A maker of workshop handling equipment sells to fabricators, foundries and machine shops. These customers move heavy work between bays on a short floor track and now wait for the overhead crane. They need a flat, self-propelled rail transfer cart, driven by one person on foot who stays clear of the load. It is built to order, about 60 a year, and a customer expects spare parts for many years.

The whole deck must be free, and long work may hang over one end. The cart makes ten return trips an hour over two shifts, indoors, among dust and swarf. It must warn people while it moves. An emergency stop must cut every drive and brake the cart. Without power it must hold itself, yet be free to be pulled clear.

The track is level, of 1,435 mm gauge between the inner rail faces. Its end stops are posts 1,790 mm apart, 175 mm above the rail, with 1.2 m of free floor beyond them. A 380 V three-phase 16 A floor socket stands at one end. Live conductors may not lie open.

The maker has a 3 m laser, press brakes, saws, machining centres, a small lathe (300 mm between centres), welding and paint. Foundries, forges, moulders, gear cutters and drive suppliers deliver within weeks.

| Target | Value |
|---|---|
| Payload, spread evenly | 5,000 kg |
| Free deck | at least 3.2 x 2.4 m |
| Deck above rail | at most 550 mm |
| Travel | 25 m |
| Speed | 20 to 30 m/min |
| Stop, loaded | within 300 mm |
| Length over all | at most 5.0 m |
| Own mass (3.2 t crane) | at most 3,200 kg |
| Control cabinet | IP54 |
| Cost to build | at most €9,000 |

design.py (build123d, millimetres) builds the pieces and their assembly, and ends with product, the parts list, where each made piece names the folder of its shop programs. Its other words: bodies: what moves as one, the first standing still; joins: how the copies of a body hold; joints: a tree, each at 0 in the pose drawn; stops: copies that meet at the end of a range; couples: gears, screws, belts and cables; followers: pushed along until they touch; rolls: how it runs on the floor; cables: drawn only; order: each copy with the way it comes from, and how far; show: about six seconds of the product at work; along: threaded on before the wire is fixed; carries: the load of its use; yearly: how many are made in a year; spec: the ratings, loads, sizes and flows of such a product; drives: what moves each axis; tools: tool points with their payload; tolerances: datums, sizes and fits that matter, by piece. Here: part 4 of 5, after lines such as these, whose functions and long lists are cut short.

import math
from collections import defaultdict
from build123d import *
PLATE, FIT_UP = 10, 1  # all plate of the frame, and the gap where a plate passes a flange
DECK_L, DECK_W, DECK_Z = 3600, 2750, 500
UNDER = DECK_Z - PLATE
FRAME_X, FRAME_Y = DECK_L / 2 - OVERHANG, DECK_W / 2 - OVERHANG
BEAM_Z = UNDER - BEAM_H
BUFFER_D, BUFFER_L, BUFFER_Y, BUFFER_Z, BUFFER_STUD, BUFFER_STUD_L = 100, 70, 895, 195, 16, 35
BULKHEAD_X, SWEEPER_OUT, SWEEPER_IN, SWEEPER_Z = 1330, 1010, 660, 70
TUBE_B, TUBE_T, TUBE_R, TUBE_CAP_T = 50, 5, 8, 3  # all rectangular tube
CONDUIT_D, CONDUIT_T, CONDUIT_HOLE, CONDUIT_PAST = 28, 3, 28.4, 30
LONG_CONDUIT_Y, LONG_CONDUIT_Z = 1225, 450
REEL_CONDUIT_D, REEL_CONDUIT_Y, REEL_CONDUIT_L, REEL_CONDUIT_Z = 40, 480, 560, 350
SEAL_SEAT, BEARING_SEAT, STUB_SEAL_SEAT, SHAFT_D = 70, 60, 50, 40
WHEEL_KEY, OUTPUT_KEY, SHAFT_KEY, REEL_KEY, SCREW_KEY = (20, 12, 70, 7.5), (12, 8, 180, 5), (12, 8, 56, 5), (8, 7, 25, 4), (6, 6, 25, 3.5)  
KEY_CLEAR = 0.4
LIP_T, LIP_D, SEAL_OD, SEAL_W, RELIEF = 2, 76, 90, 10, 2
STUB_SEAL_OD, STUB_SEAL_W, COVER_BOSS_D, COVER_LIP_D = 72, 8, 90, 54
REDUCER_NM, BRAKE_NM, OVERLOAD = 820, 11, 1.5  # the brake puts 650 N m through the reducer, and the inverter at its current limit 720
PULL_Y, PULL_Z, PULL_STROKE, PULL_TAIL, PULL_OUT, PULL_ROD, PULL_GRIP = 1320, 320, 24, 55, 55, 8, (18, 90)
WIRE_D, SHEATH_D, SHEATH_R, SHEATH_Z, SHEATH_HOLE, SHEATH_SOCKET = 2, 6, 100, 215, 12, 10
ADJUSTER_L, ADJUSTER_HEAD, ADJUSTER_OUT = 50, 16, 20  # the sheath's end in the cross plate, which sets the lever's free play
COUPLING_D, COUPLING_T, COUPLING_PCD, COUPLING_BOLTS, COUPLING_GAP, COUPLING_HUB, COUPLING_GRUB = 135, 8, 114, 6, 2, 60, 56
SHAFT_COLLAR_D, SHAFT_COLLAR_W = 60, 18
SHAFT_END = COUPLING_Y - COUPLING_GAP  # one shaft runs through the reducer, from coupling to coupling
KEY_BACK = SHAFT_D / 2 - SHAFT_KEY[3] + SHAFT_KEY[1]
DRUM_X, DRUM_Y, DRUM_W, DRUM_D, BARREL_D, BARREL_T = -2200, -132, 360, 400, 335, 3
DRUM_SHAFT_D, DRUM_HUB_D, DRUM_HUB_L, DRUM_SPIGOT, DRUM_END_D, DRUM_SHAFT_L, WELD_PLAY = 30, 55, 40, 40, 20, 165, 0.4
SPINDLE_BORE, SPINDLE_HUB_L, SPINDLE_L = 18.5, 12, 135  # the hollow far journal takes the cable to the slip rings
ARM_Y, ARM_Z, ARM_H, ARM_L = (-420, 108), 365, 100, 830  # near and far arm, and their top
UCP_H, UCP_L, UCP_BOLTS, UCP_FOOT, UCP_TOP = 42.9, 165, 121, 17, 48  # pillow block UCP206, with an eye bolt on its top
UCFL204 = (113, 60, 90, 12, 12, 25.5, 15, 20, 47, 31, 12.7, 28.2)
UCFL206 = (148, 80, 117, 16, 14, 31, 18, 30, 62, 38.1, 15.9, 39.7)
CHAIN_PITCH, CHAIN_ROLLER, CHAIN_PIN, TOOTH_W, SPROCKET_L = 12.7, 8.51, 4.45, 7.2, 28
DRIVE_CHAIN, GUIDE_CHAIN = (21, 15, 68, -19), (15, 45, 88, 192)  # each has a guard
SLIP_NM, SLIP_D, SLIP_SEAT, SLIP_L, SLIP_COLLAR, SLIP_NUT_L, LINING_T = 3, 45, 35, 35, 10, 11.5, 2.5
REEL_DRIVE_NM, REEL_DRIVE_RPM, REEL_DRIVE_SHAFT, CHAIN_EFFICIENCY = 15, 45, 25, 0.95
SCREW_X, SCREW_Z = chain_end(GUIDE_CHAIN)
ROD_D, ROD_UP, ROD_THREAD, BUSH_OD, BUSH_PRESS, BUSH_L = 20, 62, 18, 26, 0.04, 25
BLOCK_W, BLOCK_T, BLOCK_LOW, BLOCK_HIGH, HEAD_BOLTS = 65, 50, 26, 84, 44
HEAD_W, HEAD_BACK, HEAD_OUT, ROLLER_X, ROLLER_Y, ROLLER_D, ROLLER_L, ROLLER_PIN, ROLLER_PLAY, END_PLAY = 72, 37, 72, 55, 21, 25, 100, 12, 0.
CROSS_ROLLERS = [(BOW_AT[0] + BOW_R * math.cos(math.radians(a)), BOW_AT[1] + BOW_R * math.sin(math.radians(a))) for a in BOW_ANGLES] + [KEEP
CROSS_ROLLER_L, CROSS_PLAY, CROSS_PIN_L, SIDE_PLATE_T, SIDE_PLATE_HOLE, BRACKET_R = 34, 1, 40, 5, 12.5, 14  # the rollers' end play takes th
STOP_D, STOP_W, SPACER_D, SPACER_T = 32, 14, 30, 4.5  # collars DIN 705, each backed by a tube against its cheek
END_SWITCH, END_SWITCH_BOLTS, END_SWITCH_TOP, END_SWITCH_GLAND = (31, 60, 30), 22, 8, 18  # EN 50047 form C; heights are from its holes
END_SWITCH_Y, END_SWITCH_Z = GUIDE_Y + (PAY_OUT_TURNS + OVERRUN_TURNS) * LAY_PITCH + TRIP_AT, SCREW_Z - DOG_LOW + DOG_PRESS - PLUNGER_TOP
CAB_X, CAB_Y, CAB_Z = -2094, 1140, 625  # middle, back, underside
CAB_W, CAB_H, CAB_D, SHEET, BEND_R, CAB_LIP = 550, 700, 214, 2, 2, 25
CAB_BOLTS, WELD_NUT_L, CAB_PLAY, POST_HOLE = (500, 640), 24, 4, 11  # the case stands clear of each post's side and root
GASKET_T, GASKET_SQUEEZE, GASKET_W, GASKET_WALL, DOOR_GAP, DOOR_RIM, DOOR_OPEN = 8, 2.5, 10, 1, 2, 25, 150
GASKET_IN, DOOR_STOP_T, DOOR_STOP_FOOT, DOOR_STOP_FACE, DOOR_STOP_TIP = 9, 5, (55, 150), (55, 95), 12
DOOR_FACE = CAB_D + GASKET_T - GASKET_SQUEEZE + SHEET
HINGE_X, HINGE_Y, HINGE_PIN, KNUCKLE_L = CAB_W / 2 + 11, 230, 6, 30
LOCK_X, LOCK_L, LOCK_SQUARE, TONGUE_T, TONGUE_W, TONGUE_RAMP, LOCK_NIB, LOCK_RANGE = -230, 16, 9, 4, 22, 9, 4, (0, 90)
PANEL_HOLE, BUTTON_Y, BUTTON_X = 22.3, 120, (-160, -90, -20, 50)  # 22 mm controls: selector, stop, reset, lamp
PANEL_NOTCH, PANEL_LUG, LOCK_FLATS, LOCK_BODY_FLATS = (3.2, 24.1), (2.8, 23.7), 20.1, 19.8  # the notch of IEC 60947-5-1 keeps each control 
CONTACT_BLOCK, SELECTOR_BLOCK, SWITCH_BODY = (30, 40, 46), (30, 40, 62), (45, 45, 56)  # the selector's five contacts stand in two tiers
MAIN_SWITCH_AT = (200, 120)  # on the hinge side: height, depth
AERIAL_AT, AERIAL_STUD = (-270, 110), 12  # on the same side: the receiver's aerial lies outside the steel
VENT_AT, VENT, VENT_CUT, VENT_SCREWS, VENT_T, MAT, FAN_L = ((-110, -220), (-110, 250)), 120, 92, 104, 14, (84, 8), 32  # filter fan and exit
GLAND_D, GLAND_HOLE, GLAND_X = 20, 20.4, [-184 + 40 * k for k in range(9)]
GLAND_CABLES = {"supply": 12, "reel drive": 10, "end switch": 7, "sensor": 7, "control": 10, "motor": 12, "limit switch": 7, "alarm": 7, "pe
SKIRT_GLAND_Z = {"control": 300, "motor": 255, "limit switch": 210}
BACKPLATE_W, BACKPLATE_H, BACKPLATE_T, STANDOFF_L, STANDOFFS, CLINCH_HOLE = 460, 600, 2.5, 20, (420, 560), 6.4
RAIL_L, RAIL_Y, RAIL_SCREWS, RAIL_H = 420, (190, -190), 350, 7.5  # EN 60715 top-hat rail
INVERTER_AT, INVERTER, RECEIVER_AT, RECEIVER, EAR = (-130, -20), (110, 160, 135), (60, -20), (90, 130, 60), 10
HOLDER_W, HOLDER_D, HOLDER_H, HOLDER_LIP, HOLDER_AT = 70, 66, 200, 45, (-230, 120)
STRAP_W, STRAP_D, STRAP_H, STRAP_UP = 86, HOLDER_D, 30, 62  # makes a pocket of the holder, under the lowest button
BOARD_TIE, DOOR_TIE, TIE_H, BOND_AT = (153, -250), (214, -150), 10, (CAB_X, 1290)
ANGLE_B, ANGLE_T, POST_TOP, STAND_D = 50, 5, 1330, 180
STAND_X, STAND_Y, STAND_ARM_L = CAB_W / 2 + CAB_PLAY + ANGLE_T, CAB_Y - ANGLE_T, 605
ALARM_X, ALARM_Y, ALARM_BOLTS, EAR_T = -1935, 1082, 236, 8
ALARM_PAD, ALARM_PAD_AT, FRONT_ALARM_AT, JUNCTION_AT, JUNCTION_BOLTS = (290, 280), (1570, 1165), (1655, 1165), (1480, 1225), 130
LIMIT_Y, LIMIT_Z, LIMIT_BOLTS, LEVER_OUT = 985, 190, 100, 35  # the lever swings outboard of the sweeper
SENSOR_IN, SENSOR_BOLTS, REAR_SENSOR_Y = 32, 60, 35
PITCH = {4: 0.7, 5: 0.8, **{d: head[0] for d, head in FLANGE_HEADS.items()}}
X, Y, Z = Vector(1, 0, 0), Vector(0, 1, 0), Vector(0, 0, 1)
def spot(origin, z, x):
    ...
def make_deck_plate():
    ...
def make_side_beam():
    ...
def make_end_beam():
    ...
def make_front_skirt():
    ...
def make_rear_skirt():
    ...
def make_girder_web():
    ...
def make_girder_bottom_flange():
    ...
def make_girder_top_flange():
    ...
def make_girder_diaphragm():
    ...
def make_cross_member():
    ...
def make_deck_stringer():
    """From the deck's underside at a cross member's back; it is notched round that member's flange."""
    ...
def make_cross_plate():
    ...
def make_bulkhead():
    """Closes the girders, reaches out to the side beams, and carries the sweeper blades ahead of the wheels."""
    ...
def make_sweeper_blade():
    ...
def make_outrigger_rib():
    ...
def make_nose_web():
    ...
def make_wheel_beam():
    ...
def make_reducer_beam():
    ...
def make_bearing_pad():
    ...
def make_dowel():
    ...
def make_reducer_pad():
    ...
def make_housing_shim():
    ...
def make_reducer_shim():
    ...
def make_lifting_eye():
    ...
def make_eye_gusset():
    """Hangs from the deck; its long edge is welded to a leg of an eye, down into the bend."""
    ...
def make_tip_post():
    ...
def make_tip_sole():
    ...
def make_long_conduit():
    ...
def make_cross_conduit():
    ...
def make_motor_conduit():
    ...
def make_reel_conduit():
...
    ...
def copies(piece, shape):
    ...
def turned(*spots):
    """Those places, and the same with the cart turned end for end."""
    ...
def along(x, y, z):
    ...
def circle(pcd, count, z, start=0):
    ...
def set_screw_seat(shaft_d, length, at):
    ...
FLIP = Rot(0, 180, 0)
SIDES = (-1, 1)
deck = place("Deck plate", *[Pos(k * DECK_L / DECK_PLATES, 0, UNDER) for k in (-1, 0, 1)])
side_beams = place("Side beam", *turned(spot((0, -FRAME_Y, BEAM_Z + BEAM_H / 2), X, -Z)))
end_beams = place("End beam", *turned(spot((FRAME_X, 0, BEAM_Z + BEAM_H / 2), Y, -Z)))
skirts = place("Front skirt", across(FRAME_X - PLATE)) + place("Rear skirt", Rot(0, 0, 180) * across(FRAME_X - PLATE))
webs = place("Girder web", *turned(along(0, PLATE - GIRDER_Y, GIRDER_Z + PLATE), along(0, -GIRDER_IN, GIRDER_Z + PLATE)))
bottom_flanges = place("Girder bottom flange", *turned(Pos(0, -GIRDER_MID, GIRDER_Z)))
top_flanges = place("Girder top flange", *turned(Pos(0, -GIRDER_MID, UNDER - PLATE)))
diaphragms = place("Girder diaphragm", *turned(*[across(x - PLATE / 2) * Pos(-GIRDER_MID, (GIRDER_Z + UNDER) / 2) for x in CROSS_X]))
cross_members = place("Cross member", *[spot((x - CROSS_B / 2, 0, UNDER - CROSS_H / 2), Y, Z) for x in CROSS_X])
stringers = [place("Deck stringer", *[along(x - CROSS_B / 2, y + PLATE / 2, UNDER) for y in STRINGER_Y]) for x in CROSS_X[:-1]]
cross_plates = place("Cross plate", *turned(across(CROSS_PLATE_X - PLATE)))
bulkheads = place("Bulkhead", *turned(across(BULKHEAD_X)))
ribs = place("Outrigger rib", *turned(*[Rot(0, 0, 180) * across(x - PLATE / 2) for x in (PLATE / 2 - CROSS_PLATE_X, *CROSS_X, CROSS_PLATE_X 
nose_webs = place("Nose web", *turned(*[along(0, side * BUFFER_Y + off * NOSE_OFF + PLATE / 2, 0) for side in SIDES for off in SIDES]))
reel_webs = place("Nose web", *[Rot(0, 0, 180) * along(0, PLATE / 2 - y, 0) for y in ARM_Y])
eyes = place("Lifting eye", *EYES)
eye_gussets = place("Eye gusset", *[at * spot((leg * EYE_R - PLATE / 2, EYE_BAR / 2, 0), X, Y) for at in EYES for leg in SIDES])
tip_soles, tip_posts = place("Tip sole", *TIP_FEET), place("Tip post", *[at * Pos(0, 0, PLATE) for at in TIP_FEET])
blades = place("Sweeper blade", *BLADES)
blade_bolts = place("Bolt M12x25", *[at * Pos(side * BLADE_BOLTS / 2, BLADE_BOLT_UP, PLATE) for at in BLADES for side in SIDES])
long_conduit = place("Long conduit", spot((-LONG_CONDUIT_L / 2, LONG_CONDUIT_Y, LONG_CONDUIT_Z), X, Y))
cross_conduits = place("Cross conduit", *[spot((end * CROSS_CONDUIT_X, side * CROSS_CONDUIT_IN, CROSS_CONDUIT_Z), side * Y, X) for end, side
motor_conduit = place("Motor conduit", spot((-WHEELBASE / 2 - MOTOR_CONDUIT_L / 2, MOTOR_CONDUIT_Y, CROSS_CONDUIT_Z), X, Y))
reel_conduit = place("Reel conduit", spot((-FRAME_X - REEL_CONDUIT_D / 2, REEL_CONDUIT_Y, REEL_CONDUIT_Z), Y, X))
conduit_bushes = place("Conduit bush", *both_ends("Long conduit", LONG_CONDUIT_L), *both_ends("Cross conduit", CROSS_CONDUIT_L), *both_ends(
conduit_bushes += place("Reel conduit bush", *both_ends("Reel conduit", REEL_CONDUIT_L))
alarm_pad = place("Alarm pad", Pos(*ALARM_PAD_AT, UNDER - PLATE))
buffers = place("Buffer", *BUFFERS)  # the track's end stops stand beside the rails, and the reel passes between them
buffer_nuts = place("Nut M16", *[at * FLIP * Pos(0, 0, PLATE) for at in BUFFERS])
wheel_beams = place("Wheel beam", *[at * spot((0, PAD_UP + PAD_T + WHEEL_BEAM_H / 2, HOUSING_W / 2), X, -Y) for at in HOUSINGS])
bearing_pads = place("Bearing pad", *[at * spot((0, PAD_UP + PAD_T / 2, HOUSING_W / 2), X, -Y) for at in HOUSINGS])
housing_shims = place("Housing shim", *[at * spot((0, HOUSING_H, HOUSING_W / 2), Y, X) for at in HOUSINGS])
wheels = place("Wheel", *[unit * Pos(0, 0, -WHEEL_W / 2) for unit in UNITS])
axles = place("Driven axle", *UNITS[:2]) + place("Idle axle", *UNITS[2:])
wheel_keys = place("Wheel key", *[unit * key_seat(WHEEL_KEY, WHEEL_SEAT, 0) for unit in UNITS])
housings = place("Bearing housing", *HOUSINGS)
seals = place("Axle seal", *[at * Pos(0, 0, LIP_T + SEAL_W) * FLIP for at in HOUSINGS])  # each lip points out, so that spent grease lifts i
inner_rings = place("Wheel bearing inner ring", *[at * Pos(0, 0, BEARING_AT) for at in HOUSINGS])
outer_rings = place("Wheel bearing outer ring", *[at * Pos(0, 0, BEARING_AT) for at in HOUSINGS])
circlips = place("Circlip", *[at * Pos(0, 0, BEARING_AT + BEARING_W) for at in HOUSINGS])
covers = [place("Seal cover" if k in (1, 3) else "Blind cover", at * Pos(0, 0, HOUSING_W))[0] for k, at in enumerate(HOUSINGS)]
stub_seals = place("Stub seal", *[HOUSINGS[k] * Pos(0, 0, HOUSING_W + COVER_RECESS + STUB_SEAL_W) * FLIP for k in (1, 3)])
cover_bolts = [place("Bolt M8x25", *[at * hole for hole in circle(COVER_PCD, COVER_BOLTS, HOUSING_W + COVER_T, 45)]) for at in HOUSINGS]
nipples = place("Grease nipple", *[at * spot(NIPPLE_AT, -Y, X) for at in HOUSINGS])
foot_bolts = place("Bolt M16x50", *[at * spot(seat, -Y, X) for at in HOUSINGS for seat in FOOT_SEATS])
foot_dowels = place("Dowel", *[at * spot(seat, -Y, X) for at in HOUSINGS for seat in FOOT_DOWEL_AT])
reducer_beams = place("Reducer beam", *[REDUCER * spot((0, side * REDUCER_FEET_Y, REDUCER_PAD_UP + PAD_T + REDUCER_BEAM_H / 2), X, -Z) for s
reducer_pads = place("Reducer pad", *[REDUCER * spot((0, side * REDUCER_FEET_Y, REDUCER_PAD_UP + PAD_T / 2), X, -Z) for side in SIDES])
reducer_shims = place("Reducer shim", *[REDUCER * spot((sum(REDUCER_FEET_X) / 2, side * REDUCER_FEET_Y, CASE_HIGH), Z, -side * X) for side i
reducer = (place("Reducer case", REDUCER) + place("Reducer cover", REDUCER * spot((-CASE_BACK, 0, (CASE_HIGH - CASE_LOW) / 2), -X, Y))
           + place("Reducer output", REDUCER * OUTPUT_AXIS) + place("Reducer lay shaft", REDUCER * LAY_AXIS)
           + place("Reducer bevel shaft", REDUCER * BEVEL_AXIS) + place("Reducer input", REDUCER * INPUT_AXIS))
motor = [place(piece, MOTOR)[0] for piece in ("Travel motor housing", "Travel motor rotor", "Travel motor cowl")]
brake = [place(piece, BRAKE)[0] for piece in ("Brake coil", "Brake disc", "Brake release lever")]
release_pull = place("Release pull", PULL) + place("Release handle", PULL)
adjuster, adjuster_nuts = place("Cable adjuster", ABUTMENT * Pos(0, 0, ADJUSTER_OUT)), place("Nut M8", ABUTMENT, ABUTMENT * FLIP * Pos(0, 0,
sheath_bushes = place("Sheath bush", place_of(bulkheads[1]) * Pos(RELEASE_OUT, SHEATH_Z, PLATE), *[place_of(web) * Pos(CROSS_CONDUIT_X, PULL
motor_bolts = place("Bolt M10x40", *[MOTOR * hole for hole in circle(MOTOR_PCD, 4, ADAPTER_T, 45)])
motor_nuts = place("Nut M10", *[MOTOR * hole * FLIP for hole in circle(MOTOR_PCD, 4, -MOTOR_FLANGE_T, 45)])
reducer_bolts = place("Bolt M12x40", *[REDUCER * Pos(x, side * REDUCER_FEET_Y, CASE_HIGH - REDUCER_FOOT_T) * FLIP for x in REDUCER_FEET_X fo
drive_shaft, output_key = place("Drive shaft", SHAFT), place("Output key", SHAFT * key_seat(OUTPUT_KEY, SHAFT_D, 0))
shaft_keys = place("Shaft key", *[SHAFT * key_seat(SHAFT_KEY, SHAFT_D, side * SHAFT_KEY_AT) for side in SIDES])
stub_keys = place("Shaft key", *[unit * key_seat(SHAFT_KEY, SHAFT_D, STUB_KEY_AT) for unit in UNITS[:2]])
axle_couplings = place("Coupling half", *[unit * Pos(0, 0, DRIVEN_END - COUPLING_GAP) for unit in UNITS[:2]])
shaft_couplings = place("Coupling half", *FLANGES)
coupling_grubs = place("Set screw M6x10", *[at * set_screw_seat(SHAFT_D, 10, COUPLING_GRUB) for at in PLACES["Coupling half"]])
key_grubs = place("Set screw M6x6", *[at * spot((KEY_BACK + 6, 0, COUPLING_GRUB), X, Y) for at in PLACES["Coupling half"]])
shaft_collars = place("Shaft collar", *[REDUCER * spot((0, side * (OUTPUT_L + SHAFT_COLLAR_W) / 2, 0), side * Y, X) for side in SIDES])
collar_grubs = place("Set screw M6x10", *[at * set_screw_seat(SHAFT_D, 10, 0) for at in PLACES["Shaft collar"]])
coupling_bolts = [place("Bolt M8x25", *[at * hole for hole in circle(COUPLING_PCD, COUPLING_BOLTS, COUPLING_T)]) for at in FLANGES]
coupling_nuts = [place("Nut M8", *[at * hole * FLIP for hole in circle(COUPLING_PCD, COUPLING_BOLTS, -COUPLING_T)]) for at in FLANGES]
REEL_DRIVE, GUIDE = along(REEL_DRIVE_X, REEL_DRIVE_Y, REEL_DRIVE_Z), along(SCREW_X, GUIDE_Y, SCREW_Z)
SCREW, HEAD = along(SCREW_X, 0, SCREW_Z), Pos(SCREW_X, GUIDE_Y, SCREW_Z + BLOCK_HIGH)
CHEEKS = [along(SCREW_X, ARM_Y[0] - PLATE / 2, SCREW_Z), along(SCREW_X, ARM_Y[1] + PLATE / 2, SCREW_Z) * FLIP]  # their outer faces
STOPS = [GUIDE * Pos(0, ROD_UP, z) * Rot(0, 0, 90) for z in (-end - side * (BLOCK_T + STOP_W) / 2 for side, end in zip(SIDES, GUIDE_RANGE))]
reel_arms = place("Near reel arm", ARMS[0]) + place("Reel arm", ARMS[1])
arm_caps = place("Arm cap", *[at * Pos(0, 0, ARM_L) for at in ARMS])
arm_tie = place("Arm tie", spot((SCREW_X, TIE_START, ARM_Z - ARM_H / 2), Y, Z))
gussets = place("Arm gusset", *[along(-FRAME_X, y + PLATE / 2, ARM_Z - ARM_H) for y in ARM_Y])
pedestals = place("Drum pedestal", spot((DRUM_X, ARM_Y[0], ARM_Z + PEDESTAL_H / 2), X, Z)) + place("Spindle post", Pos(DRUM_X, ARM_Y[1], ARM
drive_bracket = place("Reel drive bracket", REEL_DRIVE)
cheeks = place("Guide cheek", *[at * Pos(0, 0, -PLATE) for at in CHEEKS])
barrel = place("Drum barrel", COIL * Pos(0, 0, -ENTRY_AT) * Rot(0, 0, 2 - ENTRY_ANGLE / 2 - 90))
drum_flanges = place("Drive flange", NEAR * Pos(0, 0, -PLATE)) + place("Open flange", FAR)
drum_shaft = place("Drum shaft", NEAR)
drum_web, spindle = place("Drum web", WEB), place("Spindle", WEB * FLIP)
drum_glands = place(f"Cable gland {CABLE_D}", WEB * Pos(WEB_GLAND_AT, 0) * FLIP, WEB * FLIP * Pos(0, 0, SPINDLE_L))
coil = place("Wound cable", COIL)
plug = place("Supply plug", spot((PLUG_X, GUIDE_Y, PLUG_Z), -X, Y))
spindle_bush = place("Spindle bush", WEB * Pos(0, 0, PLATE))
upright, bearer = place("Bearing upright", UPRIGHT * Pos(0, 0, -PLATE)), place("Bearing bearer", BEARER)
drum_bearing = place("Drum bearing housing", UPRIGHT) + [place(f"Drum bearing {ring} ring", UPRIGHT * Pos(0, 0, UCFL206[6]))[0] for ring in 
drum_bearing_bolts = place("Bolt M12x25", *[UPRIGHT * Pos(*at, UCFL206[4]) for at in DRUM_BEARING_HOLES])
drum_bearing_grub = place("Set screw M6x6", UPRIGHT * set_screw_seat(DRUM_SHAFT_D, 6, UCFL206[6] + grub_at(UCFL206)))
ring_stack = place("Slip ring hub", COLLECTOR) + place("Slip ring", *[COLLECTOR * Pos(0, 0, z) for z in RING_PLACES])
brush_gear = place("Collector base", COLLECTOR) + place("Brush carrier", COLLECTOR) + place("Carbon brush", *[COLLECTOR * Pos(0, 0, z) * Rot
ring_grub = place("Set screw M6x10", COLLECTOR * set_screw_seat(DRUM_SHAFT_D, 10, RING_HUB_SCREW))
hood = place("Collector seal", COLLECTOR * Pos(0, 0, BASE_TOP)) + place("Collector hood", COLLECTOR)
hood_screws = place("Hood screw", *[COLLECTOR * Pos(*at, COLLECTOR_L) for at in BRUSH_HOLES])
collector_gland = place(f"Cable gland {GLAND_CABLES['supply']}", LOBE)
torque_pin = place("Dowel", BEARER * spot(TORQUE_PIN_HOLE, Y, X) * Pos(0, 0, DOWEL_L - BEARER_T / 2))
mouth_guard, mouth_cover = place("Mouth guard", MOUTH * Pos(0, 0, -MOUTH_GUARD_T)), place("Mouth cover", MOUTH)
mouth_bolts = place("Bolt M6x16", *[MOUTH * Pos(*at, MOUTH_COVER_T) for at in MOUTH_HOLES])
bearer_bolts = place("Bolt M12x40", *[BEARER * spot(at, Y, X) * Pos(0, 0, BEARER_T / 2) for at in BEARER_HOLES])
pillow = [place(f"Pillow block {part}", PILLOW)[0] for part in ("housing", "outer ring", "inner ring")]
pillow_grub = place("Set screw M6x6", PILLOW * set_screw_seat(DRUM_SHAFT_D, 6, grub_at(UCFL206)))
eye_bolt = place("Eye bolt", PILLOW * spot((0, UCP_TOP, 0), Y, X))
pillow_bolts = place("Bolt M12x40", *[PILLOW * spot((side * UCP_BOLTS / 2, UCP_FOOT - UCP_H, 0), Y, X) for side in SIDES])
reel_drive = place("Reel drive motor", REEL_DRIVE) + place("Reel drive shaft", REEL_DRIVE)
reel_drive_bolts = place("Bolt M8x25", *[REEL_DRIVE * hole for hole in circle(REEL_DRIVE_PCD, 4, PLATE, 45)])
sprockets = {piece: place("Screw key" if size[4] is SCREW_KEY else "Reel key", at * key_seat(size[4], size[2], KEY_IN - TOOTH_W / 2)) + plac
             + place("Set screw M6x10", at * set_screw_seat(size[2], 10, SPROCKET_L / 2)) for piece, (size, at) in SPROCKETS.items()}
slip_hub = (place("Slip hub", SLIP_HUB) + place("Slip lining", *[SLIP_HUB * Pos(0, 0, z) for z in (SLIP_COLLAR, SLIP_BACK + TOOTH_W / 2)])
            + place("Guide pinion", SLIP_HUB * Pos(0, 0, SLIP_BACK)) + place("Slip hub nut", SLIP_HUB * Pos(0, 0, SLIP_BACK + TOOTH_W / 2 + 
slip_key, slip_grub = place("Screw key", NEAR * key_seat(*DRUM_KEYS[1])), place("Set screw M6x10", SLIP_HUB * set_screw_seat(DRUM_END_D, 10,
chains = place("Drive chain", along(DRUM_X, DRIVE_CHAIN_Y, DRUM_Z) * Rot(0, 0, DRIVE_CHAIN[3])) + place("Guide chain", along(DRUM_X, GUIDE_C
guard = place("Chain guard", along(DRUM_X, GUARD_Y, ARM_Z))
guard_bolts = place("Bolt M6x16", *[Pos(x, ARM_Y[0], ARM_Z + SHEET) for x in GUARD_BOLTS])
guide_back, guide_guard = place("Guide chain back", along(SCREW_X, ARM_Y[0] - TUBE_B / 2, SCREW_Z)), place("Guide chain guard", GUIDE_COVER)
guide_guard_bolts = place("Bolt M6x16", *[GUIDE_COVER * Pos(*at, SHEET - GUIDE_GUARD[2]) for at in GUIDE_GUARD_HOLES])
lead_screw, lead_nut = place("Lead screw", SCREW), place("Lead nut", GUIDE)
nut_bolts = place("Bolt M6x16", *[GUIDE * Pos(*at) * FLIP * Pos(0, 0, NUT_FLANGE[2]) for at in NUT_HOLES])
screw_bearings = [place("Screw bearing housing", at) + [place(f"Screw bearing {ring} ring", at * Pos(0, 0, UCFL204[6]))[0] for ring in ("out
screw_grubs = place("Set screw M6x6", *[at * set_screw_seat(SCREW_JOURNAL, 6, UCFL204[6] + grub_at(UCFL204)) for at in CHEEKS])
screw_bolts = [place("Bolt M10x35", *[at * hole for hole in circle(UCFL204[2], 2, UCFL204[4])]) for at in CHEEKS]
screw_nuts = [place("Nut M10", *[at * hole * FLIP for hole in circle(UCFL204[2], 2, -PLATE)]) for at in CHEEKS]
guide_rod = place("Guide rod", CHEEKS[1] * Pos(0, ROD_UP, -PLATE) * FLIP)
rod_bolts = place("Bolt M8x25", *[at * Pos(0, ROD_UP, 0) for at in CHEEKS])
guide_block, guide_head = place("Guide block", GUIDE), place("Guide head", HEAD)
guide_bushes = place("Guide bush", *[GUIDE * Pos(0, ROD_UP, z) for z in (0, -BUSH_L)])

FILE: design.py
head_bolts = place("Bolt M8x25", *[HEAD * Pos(side * HEAD_BOLTS / 2, 0, PLATE) for side in SIDES])
dog, dog_bolts = place("Trip dog", GUIDE * spot((BLOCK_W / 2, 0, 0), X, -Z)), place("Bolt M8x25", *[GUIDE * spot(at, X, Y) * Pos(0, 0, PLATE) for at in DOG_HOLES])
rollers = place("Guide roller", *[HEAD * Pos(*at, PLATE) for at in ROLLER_HOLES])
roller_pins = place("Roller pin", *[HEAD * Pos(*at, PLATE) for at in ROLLER_HOLES])
BRACKET = HEAD * along(0, CROSS_ROLLER_L / 2 + PLATE, PLATE)

guide_brackets = place("Guide bracket", BRACKET) + place("Guide side plate", BRACKET * Pos(0, 0, PLATE + CROSS_ROLLER_L))
cross_rollers = place("Cross roller", *[BRACKET * Pos(*at, PLATE + CROSS_PLAY / 2) for at in CROSS_ROLLERS])
cross_pins = place("Cross roller pin", *[BRACKET * Pos(*at, PLATE) for at in CROSS_ROLLERS])
stop_collars = place("Stop collar", *STOPS)
stop_grubs = place("Set screw M6x6", *[at * set_screw_seat(ROD_D, 6, 0) for at in STOPS])
spacers = [place(piece, at * Pos(0, ROD_UP, -PLATE) * FLIP)[0] for piece, at in zip(("Near spacer", "Far spacer"), CHEEKS)]

# Stand and cabinet
CAB = spot((CAB_X, CAB_Y, CAB_Z + CAB_H / 2), Y, -X)
DOOR, BOARD = CAB * Pos(0, 0, DOOR_FACE), CAB * Pos(0, 0, SHEET + STANDOFF_L + BACKPLATE_T)
HINGES = [CAB * spot((HINGE_X, side * HINGE_Y, DOOR_FACE - DOOR_RIM), Y, X) for side in SIDES]
LOCK = DOOR * Pos(LOCK_X, 0) * Rot(0, 0, -90)
MAIN_SWITCH, HOLDER = CAB * spot((CAB_W / 2, *MAIN_SWITCH_AT), X, -Z), CAB * Pos(CAB_W / 2, *HOLDER_AT)
CAB_HOLES = [CAB * Pos(u * CAB_BOLTS[0] / 2, v * CAB_BOLTS[1] / 2) for u in SIDES for v in SIDES]
STANDOFF_PLACES = [CAB * Pos(u * STANDOFFS[0] / 2, v * STANDOFFS[1] / 2, SHEET) for u in SIDES for v in SIDES]
GLANDS = {use: CAB * spot((x, -CAB_H / 2, GLAND_OUT), -Y, X) for use, x in zip(GLAND_CABLES, GLAND_X)}
EARTHS = [CAB * Pos(-215, -310, SHEET) * Rot(0, 0, -90), DOOR * Pos(180, -250, -SHEET) * FLIP,
          spot((*BOND_AT, CAB_Z), -Z, -Y), spot((*BOND_AT, DECK_Z), Z, Y)]  # case, door, and a bond from the case to the frame
GEAR_X = {"Phase relay": [190], "Main breaker": [150], "Control supply": [85], "Reel breaker": [25], "Contactor": [-25, -80], "Brake relay": [-125], "Relay": [-145, -165], "Safety relay": [-188]}
stand_arms = place("Stand arm", *[spot((-FRAME_X, y, UNDER - ARM_H / 2), -X, Z) for y in (STAND_Y + TUBE_B / 2, STAND_Y + STAND_D - TUBE_B / 2)])
stand_caps = place("Stand arm cap", *[at * Pos(0, 0, STAND_ARM_L) for at in PLACES["Stand arm"]])
shelf = place("Shelf", Pos(SHELF_X, STAND_Y, UNDER))
posts = place("Inner post", spot((CAB_X + STAND_X, STAND_Y, DECK_Z), Z, Y)) + place("Outer post", Pos(CAB_X - STAND_X, STAND_Y, DECK_Z))
legs = place("Stand leg", spot((CAB_X + STAND_X - ANGLE_T, STAND_Y + STAND_D, DECK_Z), Z, -X), spot((CAB_X - STAND_X + ANGLE_T, STAND_Y + STAND_D, DECK_Z), Z, -Y))
end_rails = place("Stand end rail", spot((CAB_X + STAND_X, STAND_Y + ANGLE_B, CAB_Z), Y, -Z), spot((CAB_X - STAND_X, STAND_Y + ANGLE_B, CAB_Z), Y, X))
back_rail = place("Stand back rail", spot((CAB_X - BACK_RAIL_L / 2, STAND_Y, CAB_Z), X, -Z))
shell = place("Cabinet shell", CAB)
caps = place("Cabinet floor", CAB * spot((0, -CAB_H / 2, SHEET), Y, -X)) + place("Cabinet roof", CAB * spot((0, CAB_H / 2, SHEET), -Y, X))
door, gasket = place("Door", DOOR), place("Door gasket", DOOR * Pos(0, 0, -SHEET) * FLIP)
door_stops = place("Door stop", *[CAB * along(0, y, 0) for y in (DOOR_STOP_T - CAB_H / 2, CAB_H / 2)])
fixed_hinges, door_hinges = place("Hinge fixed half", *HINGES), place("Hinge door half", *HINGES)
hinge_pins = place("Hinge pin", *[at * Pos(0, 0, KNUCKLE_L + END_PLAY) for at in HINGES])
lock, lock_nut = place("Lock body", LOCK) + place("Lock handle", LOCK), place("Lock nut", LOCK * Pos(0, 0, -SHEET))
tongue = place("Lock tongue", LOCK) + place("Bolt M6x16", LOCK * Pos(0, 0, -LOCK_L - END_PLAY - TONGUE_T) * FLIP)
controls = [place(piece, DOOR * Pos(x, BUTTON_Y))[0] for piece, x in zip(("Selector switch", "Emergency stop button", "Reset button", "Supply lamp"), BUTTON_X)]
contacts = [place(piece, DOOR * Pos(x, BUTTON_Y, -SHEET))[0] for piece, x in zip(("Selector contact block", "Stop contact block", "Reset contact block", "Lamp block"), BUTTON_X)]
main_switch = place("Main switch knob", MAIN_SWITCH) + place("Main switch body", MAIN_SWITCH * Pos(0, 0, -SHEET))
VENTS, AERIAL = [DOOR * Pos(*at) for at in VENT_AT], CAB * spot((CAB_W / 2, *AERIAL_AT), X, Y)
vents = [place(f"{name} grille", at) + place(f"{name} filter mat", at * Pos(0, 0, 2)) for name, at in zip(("Fan", "Exit"), VENTS)]
fan, grille_screws = place("Cabinet fan", VENTS[0]), place("Grille screw", *[at * Pos(*hole, -SHEET) * FLIP for at in VENTS for hole in VENT_HOLES])
aerial, aerial_nut = place("Aerial", AERIAL), place("Aerial nut", AERIAL * Pos(0, 0, -SHEET))
cabinet_bolts = place("Bolt M8x25", *[at * Pos(0, 0, -ANGLE_T) * FLIP for at in CAB_HOLES])
cabinet_nuts = place("Weld nut", *[at * Pos(0, 0, SHEET) for at in CAB_HOLES])
standoffs = place("Standoff", *STANDOFF_PLACES)
backplate = place("Backplate", BOARD * Pos(0, 0, -BACKPLATE_T))
backplate_bolts = place("Bolt M6x16", *[at * Pos(0, 0, STANDOFF_L + BACKPLATE_T) for at in STANDOFF_PLACES])
clinch_nuts = place("Clinch nut", *[BOARD * Pos(*at, -BACKPLATE_T) * FLIP for at in CLINCH_HOLES])
rails = place("Mounting rail", *[BOARD * Pos(0, y) for y in RAIL_Y])
rail_screws = place("Pan screw", *[BOARD * Pos(*at, 1) for at in RAIL_HOLES])
switchgear = [name for piece, xs in GEAR_X.items() for name in place(piece, *[BOARD * Pos(x, RAIL_Y[0]) for x in xs])]
terminals = place("Terminal row", BOARD * Pos(20, RAIL_Y[1])) + place("Supply terminals", BOARD * Pos(GLAND_X[0], RAIL_Y[1])) + place("Brake varistor", BOARD * Pos(VARISTOR_X, RAIL_Y[1]))
cases = place("Inverter", BOARD * Pos(*INVERTER_AT)) + place("Radio receiver", BOARD * Pos(*RECEIVER_AT))
case_screws = place("Pan screw", *[BOARD * Pos(*at, 2) for at in INVERTER_HOLES + RECEIVER_HOLES])
earth_studs, earth_lugs = place("Earth stud", *EARTHS), place("Earth lug", *EARTHS)
earth_nuts = place("Nut M6", *[at * Pos(0, 0, 2) for at in EARTHS])
ties = place("Cable tie", BOARD * Pos(*BOARD_TIE), DOOR * Pos(*DOOR_TIE, -SHEET) * FLIP)
glands = [place(f"Cable gland {GLAND_CABLES[use]}", at)[0] for use, at in GLANDS.items()]
gland_nuts = place("Gland locknut", *[at * Pos(0, 0, -SHEET) for at in GLANDS.values()])
skirt_glands = [place(f"Cable gland {GLAND_CABLES[use]}", spot((-FRAME_X, LONG_CONDUIT_Y, z), -X, Y))[0] for use, z in SKIRT_GLAND_Z.items()]
holder, pendant = place("Pendant holder", HOLDER) + place("Pendant strap", HOLDER * spot((0, STRAP_UP, 0), Y, X)), place("Pendant", HOLDER * Pos(0, SHEET))
REMOTE = spot((CAB_X + CAB_W / 2 - 32, CAB_Y + 60, CAB_Z + CAB_H), Z, Y)
remote = place("Remote control", REMOTE) + place("Remote grip", REMOTE)

# Alarms, switches and sensor
# The front plate has no opening for a lamp: the front beacon flashes out from under the far side beam, and onto the floor
ALARMS = [Pos(ALARM_X, ALARM_Y, DECK_Z), spot((*FRONT_ALARM_AT, UNDER - PLATE), -Z, Y)]
JUNCTION, END_SWITCH_AT = Pos(*JUNCTION_AT, UNDER - PLATE) * FLIP, spot((SCREW_X + TUBE_B / 2, END_SWITCH_Y, END_SWITCH_Z), X, Y)
SENSORS = [Pos(FRAME_X - SENSOR_IN, 0, BEAM_Z), spot((SCREW_X, REAR_SENSOR_Y, ARM_Z - ARM_H), Z, -X)]  # one looks ahead, one astern from under the reel's tie
LIMITS = turned(spot((BULKHEAD_X + PLATE, -LIMIT_Y, LIMIT_Z), X, Y))
alarms = [place("Alarm sounder", at) + place("Alarm beacon", *[at * Pos(ALARM_LENS_X, 0, z) for z in (20, 124)]) for at in ALARMS]
alarm_bolts = [place("Bolt M6x16", *[at * hole for hole in circle(ALARM_BOLTS, 2, EAR_T)]) for at in ALARMS]
junction = place("Junction box", JUNCTION)
junction_bolts = place("Bolt M6x16", *[JUNCTION * hole for hole in circle(JUNCTION_BOLTS, 2, EAR_T, 90)])
limits = [place("Limit switch", at) + place("Limit lever", at) for at in LIMITS]
limit_bolts = [place("Bolt M6x16", *[at * hole for hole in circle(LIMIT_BOLTS, 2, EAR_T, 90)]) for at in LIMITS]
sensors, end_switch = place("Obstacle sensor", *SENSORS), place("Cable end switch", END_SWITCH_AT) + place("End switch plunger", END_SWITCH_AT)
sensor_bolts = place("Bolt M6x16", *[at * FLIP * hole for at in SENSORS for hole in circle(SENSOR_BOLTS, 2, EAR_T, 90)])
end_switch_bolts = place("Switch screw", *[END_SWITCH_AT * hole for hole in circle(END_SWITCH_BOLTS, 2, END_SWITCH[2])])
SENSOR_TIES = [(x, ARM_Y[1] + TUBE_B / 2, ARM_Z - ARM_H / 2) for x in (DRUM_X - 150, DRUM_X + 200)]
arm_ties = place("Cable tie", *[spot(at, Y, Z) for at in SENSOR_TIES])

if __name__ == "__main__":
    assembly = Compound(children=[
        *copies("Deck plate", make_deck_plate()),  # Deck plate
        *copies("Side beam", make_side_beam()),  # Side beam
        *copies("End beam", make_end_beam()),  # End beam
        *copies("Front skirt", make_front_skirt()),  # Front skirt
        *copies("Rear skirt", make_rear_skirt()),  # Rear skirt
        *copies("Girder web", make_girder_web()),  # Girder web
        *copies("Girder bottom flange", make_girder_bottom_flange()),  # Girder bottom flange
        *copies("Girder top flange", make_girder_top_flange()),  # Girder top flange
        *copies("Girder diaphragm", make_girder_diaphragm()),  # Girder diaphragm
        *copies("Cross member", make_cross_member()),  # Cross member
        *copies("Deck stringer", make_deck_stringer()),  # Deck stringer
        *copies("Cross plate", make_cross_plate()),  # Cross plate
        *copies("Bulkhead", make_bulkhead()),  # Bulkhead
        *copies("Outrigger rib", make_outrigger_rib()),  # Outrigger rib
        *copies("Nose web", make_nose_web()),  # Nose web
        *copies("Lifting eye", make_lifting_eye()),  # Lifting eye
        *copies("Eye gusset", make_eye_gusset()),  # Eye gusset
        *copies("Tip post", make_tip_post()),  # Tip post
        *copies("Tip sole", make_tip_sole()),  # Tip sole
        *copies("Sweeper blade", make_sweeper_blade()),  # Sweeper blade
        *copies("Long conduit", make_long_conduit()),  # Long conduit
        *copies("Cross conduit", make_cross_conduit()),  # Cross conduit
        *copies("Motor conduit", make_motor_conduit()),  # Motor conduit
        *copies("Reel conduit", make_reel_conduit()),  # Reel conduit
        *copies("Conduit bush", make_conduit_bush(CONDUIT_D, CONDUIT_D - 2 * CONDUIT_T)),  # Conduit bush
        *copies("Reel conduit bush", make_conduit_bush(REEL_CONDUIT_D, REEL_CONDUIT_D - 2 * CONDUIT_T)),  # Reel conduit bush
        *copies("Alarm pad", make_alarm_pad()),  # Alarm pad
        *copies("Buffer", make_buffer()),  # Buffer
        *copies("Nut M16", make_flange_nut(16)),  # Nut M16
        *copies("Wheel beam", make_wheel_beam()),  # Wheel beam
        *copies("Bearing pad", make_bearing_pad()),  # Bearing pad
        *copies("Housing shim", make_housing_shim()),  # Housing shim
        *copies("Reducer shim", make_reducer_shim()),  # Reducer shim
        *copies("Wheel", make_wheel()),  # Wheel
        *copies("Driven axle", make_driven_axle()),  # Driven axle
        *copies("Idle axle", make_idle_axle()),  # Idle axle
        *copies("Wheel key", make_key(WHEEL_KEY)),  # Wheel key
        *copies("Bearing housing", make_bearing_housing()),  # Bearing housing
        *copies("Axle seal", make_shaft_seal(SEAL_SEAT, SEAL_OD, SEAL_W)),  # Axle seal
        *copies("Wheel bearing inner ring", make_bearing_inner_ring()),  # Wheel bearing inner ring
        *copies("Wheel bearing outer ring", make_bearing_outer_ring()),  # Wheel bearing outer ring
        *copies("Circlip", make_circlip()),  # Circlip
        *copies("Blind cover", make_blind_cover()),  # Blind cover
        *copies("Seal cover", make_seal_cover()),  # Seal cover
        *copies("Stub seal", make_shaft_seal(STUB_SEAL_SEAT, STUB_SEAL_OD, STUB_SEAL_W)),  # Stub seal
        *copies("Bolt M8x25", make_flange_bolt(8, 25)),  # Bolt M8x25
        *copies("Grease nipple", make_grease_nipple()),  # Grease nipple
        *copies("Bolt M16x50", make_flange_bolt(16, 50)),  # Bolt M16x50
        *copies("Dowel", make_dowel()),  # Dowel
        *copies("Reducer beam", make_reducer_beam()),  # Reducer beam
        *copies("Reducer pad", make_reducer_pad()),  # Reducer pad
        *copies("Reducer case", make_reducer_case()),  # Reducer case
        *copies("Reducer cover", make_reducer_cover()),  # Reducer cover
        *copies("Reducer output", make_reducer_output()),  # Reducer output
        *copies("Reducer lay shaft", make_reducer_lay_shaft()),  # Reducer lay shaft
        *copies("Reducer bevel shaft", make_reducer_bevel_shaft()),  # Reducer bevel shaft
        *copies("Reducer input", make_reducer_input()),  # Reducer input
        *copies("Travel motor housing", make_motor_housing()),  # Travel motor housing
        *copies("Travel motor rotor", make_motor_rotor()),  # Travel motor rotor
        *copies("Travel motor cowl", make_motor_cowl()),  # Travel motor cowl
        *copies("Brake coil", make_brake_coil()),  # Brake coil
        *copies("Brake disc", make_brake_disc()),  # Brake disc
        *copies("Brake release lever", make_brake_release_lever()),  # Brake release lever
        *copies("Release pull", make_release_pull()),  # Release pull
        *copies("Release handle", make_release_handle()),  # Release handle
        *copies("Cable adjuster", make_cable_adjuster()),  # Cable adjuster
        *copies("Sheath bush", make_conduit_bush(SHEATH_HOLE + 6, SHEATH_HOLE)),  # Sheath bush
        *copies("Bolt M10x40", make_flange_bolt(10, 40)),  # Bolt M10x40
        *copies("Nut M10", make_flange_nut(10)),  # Nut M10
        *copies("Bolt M12x40", make_flange_bolt(12, 40)),  # Bolt M12x40
        *copies("Drive shaft", make_drive_shaft()),  # Drive shaft
        *copies("Output key", make_key(OUTPUT_KEY)),  # Output key
        *copies("Shaft key", make_key(SHAFT_KEY)),  # Shaft key
        *copies("Coupling half", make_coupling_half()),  # Coupling half
        *copies("Shaft collar", make_collar(SHAFT_COLLAR_D, SHAFT_D, SHAFT_COLLAR_W)),  # Shaft collar
        *copies("Nut M8", make_flange_nut(8)),  # Nut M8
        *copies("Reel arm", make_reel_arm()),  # Reel arm
        *copies("Near reel arm", make_near_reel_arm()),  # Near reel arm
        *copies("Arm cap", make_arm_cap()),  # Arm cap
        *copies("Arm tie", make_arm_tie()),  # Arm tie
        *copies("Arm gusset", make_arm_gusset()),  # Arm gusset
        *copies("Drum pedestal", make_drum_pedestal()),  # Drum pedestal
        *copies("Spindle post", make_spindle_post()),  # Spindle post
        *copies("Reel drive bracket", make_reel_drive_bracket()),  # Reel drive bracket
        *copies("Guide cheek", make_guide_cheek()),  # Guide cheek
        *copies("Drum barrel", make_drum_barrel()),  # Drum barrel
        *copies("Drive flange", make_drive_flange()),  # Drive flange
        *copies("Open flange", make_open_flange()),  # Open flange
        *copies("Drum shaft", make_drum_shaft()),  # Drum shaft

        *copies("Drum web", make_drum_web()),  # Drum web
        *copies("Bearing upright", make_bearing_upright()),  # Bearing upright
        *copies("Bearing bearer", make_bearing_bearer()),  # Bearing bearer
        *copies("Mouth guard", make_mouth_guard()),  # Mouth guard
        *copies("Mouth cover", make_mouth_cover()),  # Mouth cover
        *copies("Wound cable", make_wound_cable()),  # Wound cable
        *copies("Supply plug", make_supply_plug()),  # Supply plug
        *copies("Spindle", make_spindle()),  # Spindle
        *copies("Spindle bush", make_conduit_bush(DRUM_SHAFT_D - 4, SPINDLE_BORE)),  # Spindle bush
        *copies("Drum bearing housing", make_oval_housing(UCFL206)),  # Drum bearing housing
        *copies("Drum bearing outer ring", make_insert_outer_ring(UCFL206)),  # Drum bearing outer ring
        *copies("Drum bearing inner ring", make_insert_inner_ring(UCFL206)),  # Drum bearing inner ring
        *copies("Bolt M12x25", make_flange_bolt(12, 25)),  # Bolt M12x25
        *copies("Bolt M10x35", make_flange_bolt(10, 35)),  # Bolt M10x35
        *copies("Set screw M6x6", make_set_screw(6)),  # Set screw M6x6
        *copies("Slip ring hub", make_slip_ring_hub()),  # Slip ring hub
        *copies("Slip ring", make_slip_ring()),  # Slip ring
        *copies("Brush carrier", make_brush_carrier()),  # Brush carrier
        *copies("Carbon brush", make_carbon_brush()),  # Carbon brush
        *copies("Set screw M6x10", make_set_screw(10)),  # Set screw M6x10
        *copies("Collector base", make_collector_base()),  # Collector base
        *copies("Collector seal", make_collector_seal()),  # Collector seal
        *copies("Collector hood", make_collector_hood()),  # Collector hood
        *copies("Hood screw", make_pan_screw(12)),  # Hood screw
        *copies("Pillow block housing", make_pillow_block()),  # Pillow block housing
        *copies("Pillow block outer ring", make_insert_outer_ring(UCFL206)),  # Pillow block outer ring
        *copies("Pillow block inner ring", make_insert_inner_ring(UCFL206)),  # Pillow block inner ring
        *copies("Eye bolt", make_eye_bolt()),  # Eye bolt
        *copies("Reel drive motor", make_reel_drive_case()),  # Reel drive motor
        *copies("Reel drive shaft", make_reel_drive_shaft()),  # Reel drive shaft
        *copies("Reel key", make_key(REEL_KEY)),  # Reel key
        *copies("Drum sprocket", make_sprocket(*DRUM_SPROCKET)),  # Drum sprocket
        *copies("Drive sprocket", make_sprocket(*DRIVE_SPROCKET)),  # Drive sprocket
        *copies("Guide pinion", make_guide_pinion()),  # Guide pinion
        *copies("Slip hub", make_slip_hub()),  # Slip hub
        *copies("Slip lining", make_slip_lining()),  # Slip lining
        *copies("Slip hub nut", make_slip_hub_nut()),  # Slip hub nut
        *copies("Screw key", make_key(SCREW_KEY)),  # Screw key
        *copies("Guide sprocket", make_sprocket(*GUIDE_SPROCKET)),  # Guide sprocket
        *copies("Drive chain", make_chain(DRIVE_CHAIN)),  # Drive chain
        *copies("Guide chain", make_chain(GUIDE_CHAIN)),  # Guide chain
        *copies("Chain guard", make_chain_guard()),  # Chain guard
        *copies("Guide chain back", make_guide_chain_back()),  # Guide chain back
        *copies("Guide chain guard", make_guide_chain_guard()),  # Guide chain guard
        *copies("Lead screw", make_lead_screw()),  # Lead screw
        *copies("Lead nut", make_lead_nut()),  # Lead nut
        *copies("Screw bearing housing", make_oval_housing(UCFL204)),  # Screw bearing housing
        *copies("Screw bearing outer ring", make_insert_outer_ring(UCFL204)),  # Screw bearing outer ring
        *copies("Screw bearing inner ring", make_insert_inner_ring(UCFL204)),  # Screw bearing inner ring
        *copies("Guide rod", make_guide_rod()),  # Guide rod
        *copies("Guide block", make_guide_block()),  # Guide block
        *copies("Trip dog", make_trip_dog()),  # Trip dog
        *copies("Guide head", make_guide_head()),  # Guide head
        *copies("Guide bush", make_guide_bush()),  # Guide bush
        *copies("Guide roller", make_guide_roller()),  # Guide roller
        *copies("Roller pin", make_shoulder_screw(ROLLER_L)),  # Roller pin
        *copies("Guide bracket", make_guide_bracket()),  # Guide bracket
        *copies("Guide side plate", make_guide_side_plate()),  # Guide side plate
        *copies("Cross roller", make_cross_roller()),  # Cross roller
        *copies("Cross roller pin", make_shoulder_screw(CROSS_PIN_L)),  # Cross roller pin
        *copies("Stop collar", make_collar(STOP_D, ROD_D, STOP_W)),  # Stop collar
        *copies("Near spacer", make_near_spacer()),  # Near spacer
        *copies("Far spacer", make_far_spacer()),  # Far spacer
        *copies("Stand arm", make_stand_arm()),  # Stand arm
        *copies("Stand arm cap", make_arm_cap()),  # Stand arm cap
        *copies("Shelf", make_shelf()),  # Shelf
        *copies("Inner post", make_inner_post()),  # Inner post
        *copies("Outer post", make_outer_post()),  # Outer post
        *copies("Stand leg", make_stand_leg()),  # Stand leg
        *copies("Stand end rail", make_stand_end_rail()),  # Stand end rail
        *copies("Stand back rail", make_stand_back_rail()),  # Stand back rail
        *copies("Cabinet shell", make_cabinet_shell()),  # Cabinet shell
        *copies("Cabinet floor", make_cabinet_floor()),  # Cabinet floor
        *copies("Cabinet roof", make_cabinet_roof()),  # Cabinet roof
        *copies("Door", make_door()),  # Door
        *copies("Door gasket", make_door_gasket()),  # Door gasket
        *copies("Door stop", make_door_stop()),  # Door stop
        *copies("Hinge fixed half", make_hinge_fixed_half()),  # Hinge fixed half
        *copies("Hinge door half", make_hinge_door_half()),  # Hinge door half
        *copies("Hinge pin", make_hinge_pin()),  # Hinge pin
        *copies("Lock body", make_lock_body()),  # Lock body
        *copies("Lock handle", make_lock_handle()),  # Lock handle
        *copies("Lock tongue", make_lock_tongue()),  # Lock tongue
        *copies("Lock nut", make_panel_nut(22, 27)),  # Lock nut
        *copies("Emergency stop button", make_stop_button()),  # Emergency stop button
        *copies("Reset button", make_reset_button()),  # Reset button
        *copies("Supply lamp", make_supply_lamp()),  # Supply lamp
        *copies("Stop contact block", make_contact_block(*CONTACT_BLOCK)),  # Stop contact block
        *copies("Reset contact block", make_contact_block(*CONTACT_BLOCK)),  # Reset contact block
        *copies("Lamp block", make_contact_block(*CONTACT_BLOCK)),  # Lamp block
        *copies("Selector switch", make_selector_switch()),  # Selector switch
        *copies("Selector contact block", make_contact_block(*SELECTOR_BLOCK)),  # Selector contact block
        *copies("Main switch knob", make_main_switch_knob()),  # Main switch knob
        *copies("Main switch body", make_contact_block(*SWITCH_BODY)),  # Main switch body
        *copies("Weld nut", make_weld_nut()),  # Weld nut
        *copies("Standoff", make_standoff()),  # Standoff
        *copies("Backplate", make_backplate()),  # Backplate
        *copies("Bolt M6x16", make_flange_bolt(6, 16)),  # Bolt M6x16
        *copies("Mounting rail", make_mounting_rail()),  # Mounting rail
        *copies("Pan screw", make_pan_screw(8)),  # Pan screw
        *copies("Clinch nut", make_clinch_nut()),  # Clinch nut
        *copies("Fan grille", make_grille()),  # Fan grille
        *copies("Fan filter mat", make_filter_mat()),  # Fan filter mat
        *copies("Cabinet fan", make_cabinet_fan()),  # Cabinet fan
        *copies("Exit grille", make_grille()),  # Exit grille
        *copies("Exit filter mat", make_filter_mat()),  # Exit filter mat
        *copies("Grille screw", make_pan_screw(12)),  # Grille screw
        *copies("Aerial", make_aerial()),  # Aerial
        *copies("Aerial nut", make_panel_nut(AERIAL_STUD, 17)),  # Aerial nut
        *copies("Main breaker", make_rail_unit(*BREAKER)),  # Main breaker
        *copies("Control supply", make_rail_unit(*SUPPLY)),  # Control supply
        *copies("Reel breaker", make_rail_unit(*REEL_BREAKER)),  # Reel breaker
        *copies("Contactor", make_rail_unit(*CONTACTOR)),  # Contactor
        *copies("Relay", make_rail_unit(*RELAY)),  # Relay
        *copies("Brake relay", make_rail_unit(*RELAY)),  # Brake relay
        *copies("Brake varistor", make_rail_unit(*VARISTOR)),  # Brake varistor
        *copies("Terminal row", make_rail_unit(*TERMINALS)),  # Terminal row
        *copies("Supply terminals", make_rail_unit(*SUPPLY_TERMINALS)),  # Supply terminals
        *copies("Safety relay", make_rail_unit(*SAFETY_RELAY)),  # Safety relay
        *copies("Phase relay", make_rail_unit(*PHASE_RELAY)),  # Phase relay
        *copies("Inverter", make_eared_case(*INVERTER)),  # Inverter
        *copies("Radio receiver", make_eared_case(*RECEIVER)),  # Radio receiver
        *copies("Earth stud", make_earth_stud()),  # Earth stud
        *copies("Earth lug", make_earth_lug()),  # Earth lug
        *copies("Nut M6", make_flange_nut(6)),  # Nut M6
        *copies("Cable tie", make_cable_tie()),  # Cable tie
        *copies("Cable gland 7", make_gland(7)),  # Cable gland 7
        *copies("Cable gland 10", make_gland(10)),  # Cable gland 10
        *copies("Cable gland 12", make_gland(12)),  # Cable gland 12
        *copies("Cable gland 13", make_gland(13)),  # Cable gland 13
        *copies("Gland locknut", make_panel_nut(GLAND_D, 26)),  # Gland locknut
        *copies("Pendant holder", make_pendant_holder()),  # Pendant holder
        *copies("Pendant strap", make_pendant_strap()),  # Pendant strap
        *copies("Pendant", make_pendant()),  # Pendant
        *copies("Remote control", make_remote_case()),  # Remote control
        *copies("Remote grip", make_remote_grip()),  # Remote grip
        *copies("Alarm sounder", make_alarm_body()),  # Alarm sounder
        *copies("Alarm beacon", make_alarm_lens()),  # Alarm beacon
        *copies("Junction box", make_junction_box()),  # Junction box
        *copies("Limit switch", make_limit_switch()),  # Limit switch
        *copies("Limit lever", make_limit_lever()),  # Limit lever
        *copies("Obstacle sensor", make_obstacle_sensor()),  # Obstacle sensor
        *copies("Cable end switch", make_cable_end_switch()),  # Cable end switch
        *copies("End switch plunger", make_end_switch_plunger()),  # End switch plunger
        *copies("Switch screw", make_cap_screw(END_SWITCH[2] + TUBE_T)),  # Switch screw
    ])

# ---------------------------------------------------------------- The product

YELLOW, DARK, RED, GREY, BLUE = "#f7c800 paint", "#23272b paint", "#a5141b paint", "#dcdcd4 paint", "#3d566e paint"
MILD, STEEL, ZINC, BLACK = "mild steel S235", "steel", "zinc steel", "black plastic"


def made(material, finish, *names):
    return {name: {"folder": name.lower().replace(" ", "_"), "material": material, "finish": finish} for name in names}


def bought(what, material, finish, grams, **more):
    return {"bought": what, "material": material, "finish": finish, "grams": grams, **more}


def thread(male, d, at, length, pitch=None):
    """A thread that goes down from a place."""
    return {"male": male, "d": d, "pitch": pitch or PITCH[d], "from": list(at.position), "to": list((at * Pos(0, 0, -length)).position)}


def bolt(d, length, grams):
    return bought(f"serrated hex flange bolt M{d} x {length}, class 8.8, zinc plated, DIN 6921", STEEL, ZINC, grams, threads=[thread(True, d, Pos(0, 0, -2 * PITCH[d]), length - 2 * PITCH[d])])


def nut(d, grams):
    return bought(f"serrated flange nut M{d}, class 8, zinc plated, DIN 6923", STEEL, ZINC, grams, threads=[thread(False, d, Pos(0, 0, d), d)])


def key(size, grams):
    return bought("parallel key DIN6885 A {} x {} x {}, steel C45".format(*size), "steel C45", STEEL, grams)


def grub_hole(outside, bore, z):
    return [thread(False, 6, spot((0, outside / 2, z), Y, X), (outside - bore) / 2)]


def bearing_unit(name, what, unit, grams):
    return {f"{name} housing": bought(what, "cast iron", RED, grams[0]), f"{name} outer ring": bought(what, STEEL, STEEL, grams[1]),
            f"{name} inner ring": bought(what, STEEL, STEEL, grams[2], threads=grub_hole(unit[11], unit[7], grub_at(unit)))}


def sprocket(size, grams):
    chain, end, bore, hub, _ = size
    return bought(f"sprocket 08B-1, {chain[end]} teeth, hardened, bore {bore} with keyway and set screw hole", "steel C45", RED, grams, threads=grub_hole(hub, bore, SPROCKET_L / 2))


def control(head, block, what, finish, grams):
    """A 22 mm control: its head before the panel, and its block, with the ring nut, behind."""
    return {head: bought(what, "PA6", finish, grams[0], threads=[thread(True, 22, Location(), 13, 1.5)]),
            block: bought(what, "PA6", BLACK, grams[1], threads=[thread(False, 22, Location(), 12, 1.5)])}


def vent(name, what):
    return {f"{name} grille": bought(what, "ABS", "#dcdcd4 plastic", 110, threads=[thread(False, 5, Pos(*at) * FLIP, VENT_T - 2) for at in VENT_HOLES]), f"{name} filter mat": bought(what, "felt", "white plastic", 3)}


FAN_NAME = "filter fan 24 V 4 W, 25 m3/h, for a 92 x 92 cut-out, IP54"
REDUCER_NAME = f"helical-bevel reducer 53:1, size 67, {REDUCER_NM} N m, foot-mounted, hollow shaft 40 x 180, IEC 90 B5 input"
MOTOR_NAME = f"three-phase brake motor IEC 90L B5, 1.5 kW, 1420 rpm, 230/400 V, with spring-applied brake {BRAKE_NM} N m, 24 V, and self-returning hand release for a cable"
REEL_DRIVE_NAME = f"cable reel drive 0.37 kW, 400 V: motor, hysteresis coupling, backstop and planetary reducer, {REEL_DRIVE_NM} N m at {REEL_DRIVE_RPM} rpm"
SLIP_RING_NAME = "enclosed slip ring collector 3P + E, 25 A, 500 V, bore 30, on its own bearing, with brush gear and removable hood, IP65"
LEAD_SCREW_NAME = "high-helix lead screw 25 x 40 with nut, ends machined"
PILLOW_NAME = "pillow block bearing UCP206 for a 30 mm shaft, top boss tapped M8"
BEARING_NAME = "spherical roller bearing 22212 E, 60 x 110 x 28"
LOCK_NAME = f"quarter-turn cabinet lock with key-locked wing handle, for a {PANEL_HOLE} cut-out with flats {LOCK_FLATS}, IP65"
ALARM_NAME = "sounder with red flashing beacon, 24 V 8 W, IP55"
REMOTE_NAME = "radio hand control, six buttons and stop button, 3 V"
SLIP_HUB_NAME = f"friction torque limiter 2 to 10 N m, set to {SLIP_NM}, bore {DRUM_END_D} with keyway, with plate sprocket 08B-1, {GUIDE_CHAIN[0]} teeth, hardened"
PULL_NAME = f"T-handle pull, non-locking, stroke {PULL_STROKE}, bulkhead thread M20 x 1.5, with lined Bowden cable {WIRE_D} in {SHEATH_D}, 2.3 m"
END_SWITCH_NAME = "roller plunger limit switch EN 50047 C, snap action, 1 NC with positive opening, 24 V 3 A, IP67"
LIMIT_NAME = "roller lever limit switch, 1 NO 1 NC, 24 V 3 A, IP65"
PIECES = {
    **made(MILD, YELLOW, "Deck plate", "Side beam", "End beam", "Front skirt", "Tip post", "Tip sole",
           "Stand arm", "Shelf", "Inner post", "Outer post", "Stand leg", "Stand end rail", "Stand back rail"),
    **made(MILD, DARK, "Rear skirt", "Girder web", "Girder bottom flange", "Girder top flange", "Girder diaphragm", "Cross member", "Deck stringer", "Cross plate", "Bulkhead", "Sweeper blade", "Outrigger rib", "Eye gusset", "Nose web",
           "Long conduit", "Cross conduit", "Motor conduit", "Reel conduit", "Alarm pad", "Wheel beam", "Bearing pad", "Reducer beam", "Reducer pad", "Blind cover", "Seal cover"),
    **made(MILD, RED, "Near reel arm", "Reel arm", "Arm cap", "Arm tie", "Arm gusset", "Drum pedestal", "Spindle post", "Reel drive bracket", "Guide cheek",
           "Drum barrel", "Drive flange", "Open flange", "Drum web", "Bearing upright", "Bearing bearer", "Mouth guard", "Mouth cover", "Guide block", "Trip dog", "Guide head", "Guide bracket", "Guide side plate", "Near spacer", "Far spacer"),
    **made("steel DC01", RED, "Chain guard", "Guide chain back", "Guide chain guard"),
    **made(MILD, GREY, "Door stop"),
    "Stand arm cap": {"folder": "arm_cap", "material": MILD, "finish": YELLOW},
    **made("structural steel S355", YELLOW, "Lifting eye"),
    **made("structural steel S355", RED, "Drum shaft", "Spindle"),
    **made("alloy steel 42CrMo4", DARK, "Wheel"),
    **made("ductile iron", DARK, "Bearing housing"),
    **made("steel C45", STEEL, "Driven axle", "Idle axle"),
    **made("hardened shaft steel", STEEL, "Guide rod"),
    **made("acetal (POM)", "#a5141b plastic", "Guide roller", "Cross roller"),
    **made("steel DC01", GREY, "Cabinet shell", "Cabinet floor", "Cabinet roof", "Door", "Pendant holder", "Pendant strap"),
    **made("galvanised steel DX51D", ZINC, "Backplate", "Housing shim", "Reducer shim"),
    "Door gasket": bought("self-adhesive hollow D seal 10 x 8, wall 1, EPDM sponge, 0.04 N a mm of length at 2.5 of squeeze, 2.35 m", "rubber EPDM", "black rubber", 45),
    "Buffer": bought("polyurethane buffer 100 x 70, stud M16", "TPU", "#c4161c plastic", 750, threads=[thread(True, BUFFER_STUD, Location(), BUFFER_STUD_L)]),
    "Conduit bush": bought("conduit end bush for a 22 mm bore", "rubber EPDM", "black rubber", 3),
    "Reel conduit bush": bought("conduit end bush for a 34 mm bore", "rubber EPDM", "black rubber", 5),
    "Sheath bush": bought("conduit end bush for a 12 mm bore", "rubber EPDM", "black rubber", 1),
    "Spindle bush": bought("conduit end bush for an 18 mm bore", "rubber EPDM", "black rubber", 2),
    "Wheel bearing inner ring": bought(BEARING_NAME, STEEL, STEEL, 690),
    "Wheel bearing outer ring": bought(BEARING_NAME, STEEL, STEEL, 460),
    "Axle seal": bought("rotary shaft seal 70 x 90 x 10, type A, nbr", "rubber NBR", "black rubber", 55),
    "Stub seal": bought("rotary shaft seal 50 x 72 x 8, type A, nbr", "rubber NBR", "black rubber", 35),
    "Circlip": bought("shaft circlip DIN 471 60 x 2, groove 57 x 2.15", "spring steel", "blackened steel", 13, flexible=True),
    "Grease nipple": bought("cone-head grease nipple DIN 71412 C, 90 degrees, M6", STEEL, ZINC, 9, threads=[thread(True, 6, Location(), 5.5)]),
    "Dowel": bought("dowel pin with puller thread ISO 8735, 10 m6 x 45, hardened", STEEL, STEEL, 25),
    "Wheel key": key(WHEEL_KEY, 124), "Output key": key(OUTPUT_KEY, 133), "Shaft key": key(SHAFT_KEY, 40), "Reel key": key(REEL_KEY, 10), "Screw key": key(SCREW_KEY, 7),
    "Coupling half": bought("crowned gear coupling half, 1100 N m, bore 40 with keyway and two set screw holes", STEEL, DARK, 2000,
                            threads=[*grub_hole(COUPLING_HUB, SHAFT_D, COUPLING_GRUB), thread(False, 6, spot((COUPLING_HUB / 2, 0, COUPLING_GRUB), X, Y), COUPLING_HUB / 2 - KEY_BACK - KEY_CLEAR)]),
    "Drive shaft": bought(f"keyed shafting C45, ground 40 h7, keyway 12 x 5 to DIN 6885, cut to {2 * SHAFT_END:g} and chamfered", "steel C45", STEEL, 10300),
    "Shaft collar": bought("shaft collar 40 x 60 x 18, with M6 set screw hole", STEEL, ZINC, 220, threads=grub_hole(SHAFT_COLLAR_D, SHAFT_D, 0)),
    "Reducer case": bought(REDUCER_NAME, "cast iron", BLUE, 19500), "Reducer cover": bought(REDUCER_NAME, STEEL, BLUE, 500),
    "Reducer output": bought(REDUCER_NAME, STEEL, STEEL, 5500), "Reducer lay shaft": bought(REDUCER_NAME, STEEL, STEEL, 1700),
    "Reducer bevel shaft": bought(REDUCER_NAME, STEEL, STEEL, 950), "Reducer input": bought(REDUCER_NAME, STEEL, STEEL, 600),
    "Travel motor housing": bought(MOTOR_NAME, "aluminium", BLUE, 11000), "Travel motor rotor": bought(MOTOR_NAME, STEEL, STEEL, 5500),
    "Travel motor cowl": bought(MOTOR_NAME, STEEL, BLUE, 450),
    "Brake coil": bought(MOTOR_NAME, STEEL, ZINC, 2350), "Brake disc": bought(MOTOR_NAME, "aluminium", "aluminium", 255), "Brake release lever": bought(MOTOR_NAME, STEEL, ZINC, 210),
    "Release pull": bought(PULL_NAME, STEEL, ZINC, 100, threads=[thread(True, GLAND_D, Location(), PLATE, 1.5)]), "Release handle": bought(PULL_NAME, STEEL, RED, 210),
    "Cable adjuster": bought(f"Bowden cable adjuster M8 x {ADJUSTER_L}, for a {SHEATH_D} mm sheath", STEEL, ZINC, 22, threads=[thread(True, 8, Location(), ADJUSTER_L)]),
    "Wound cable": bought("rubber reeling cable 4 x 2.5 mm2, 450/750 V, 13 across, 30 m", "rubber CR", "black rubber", 7800),
    "Supply plug": bought("plug IEC 60309, 16 A 400 V, 3P + E, IP44", "PA6", "#c4161c plastic", 170),
    **bearing_unit("Pillow block", PILLOW_NAME, UCFL206, (990, 170, 140)),
    "Pillow block housing": bought(PILLOW_NAME, "cast iron", RED, 990, threads=[thread(False, 8, spot((0, UCP_TOP, 0), Y, X), EYE_BOLT_TAP)]),
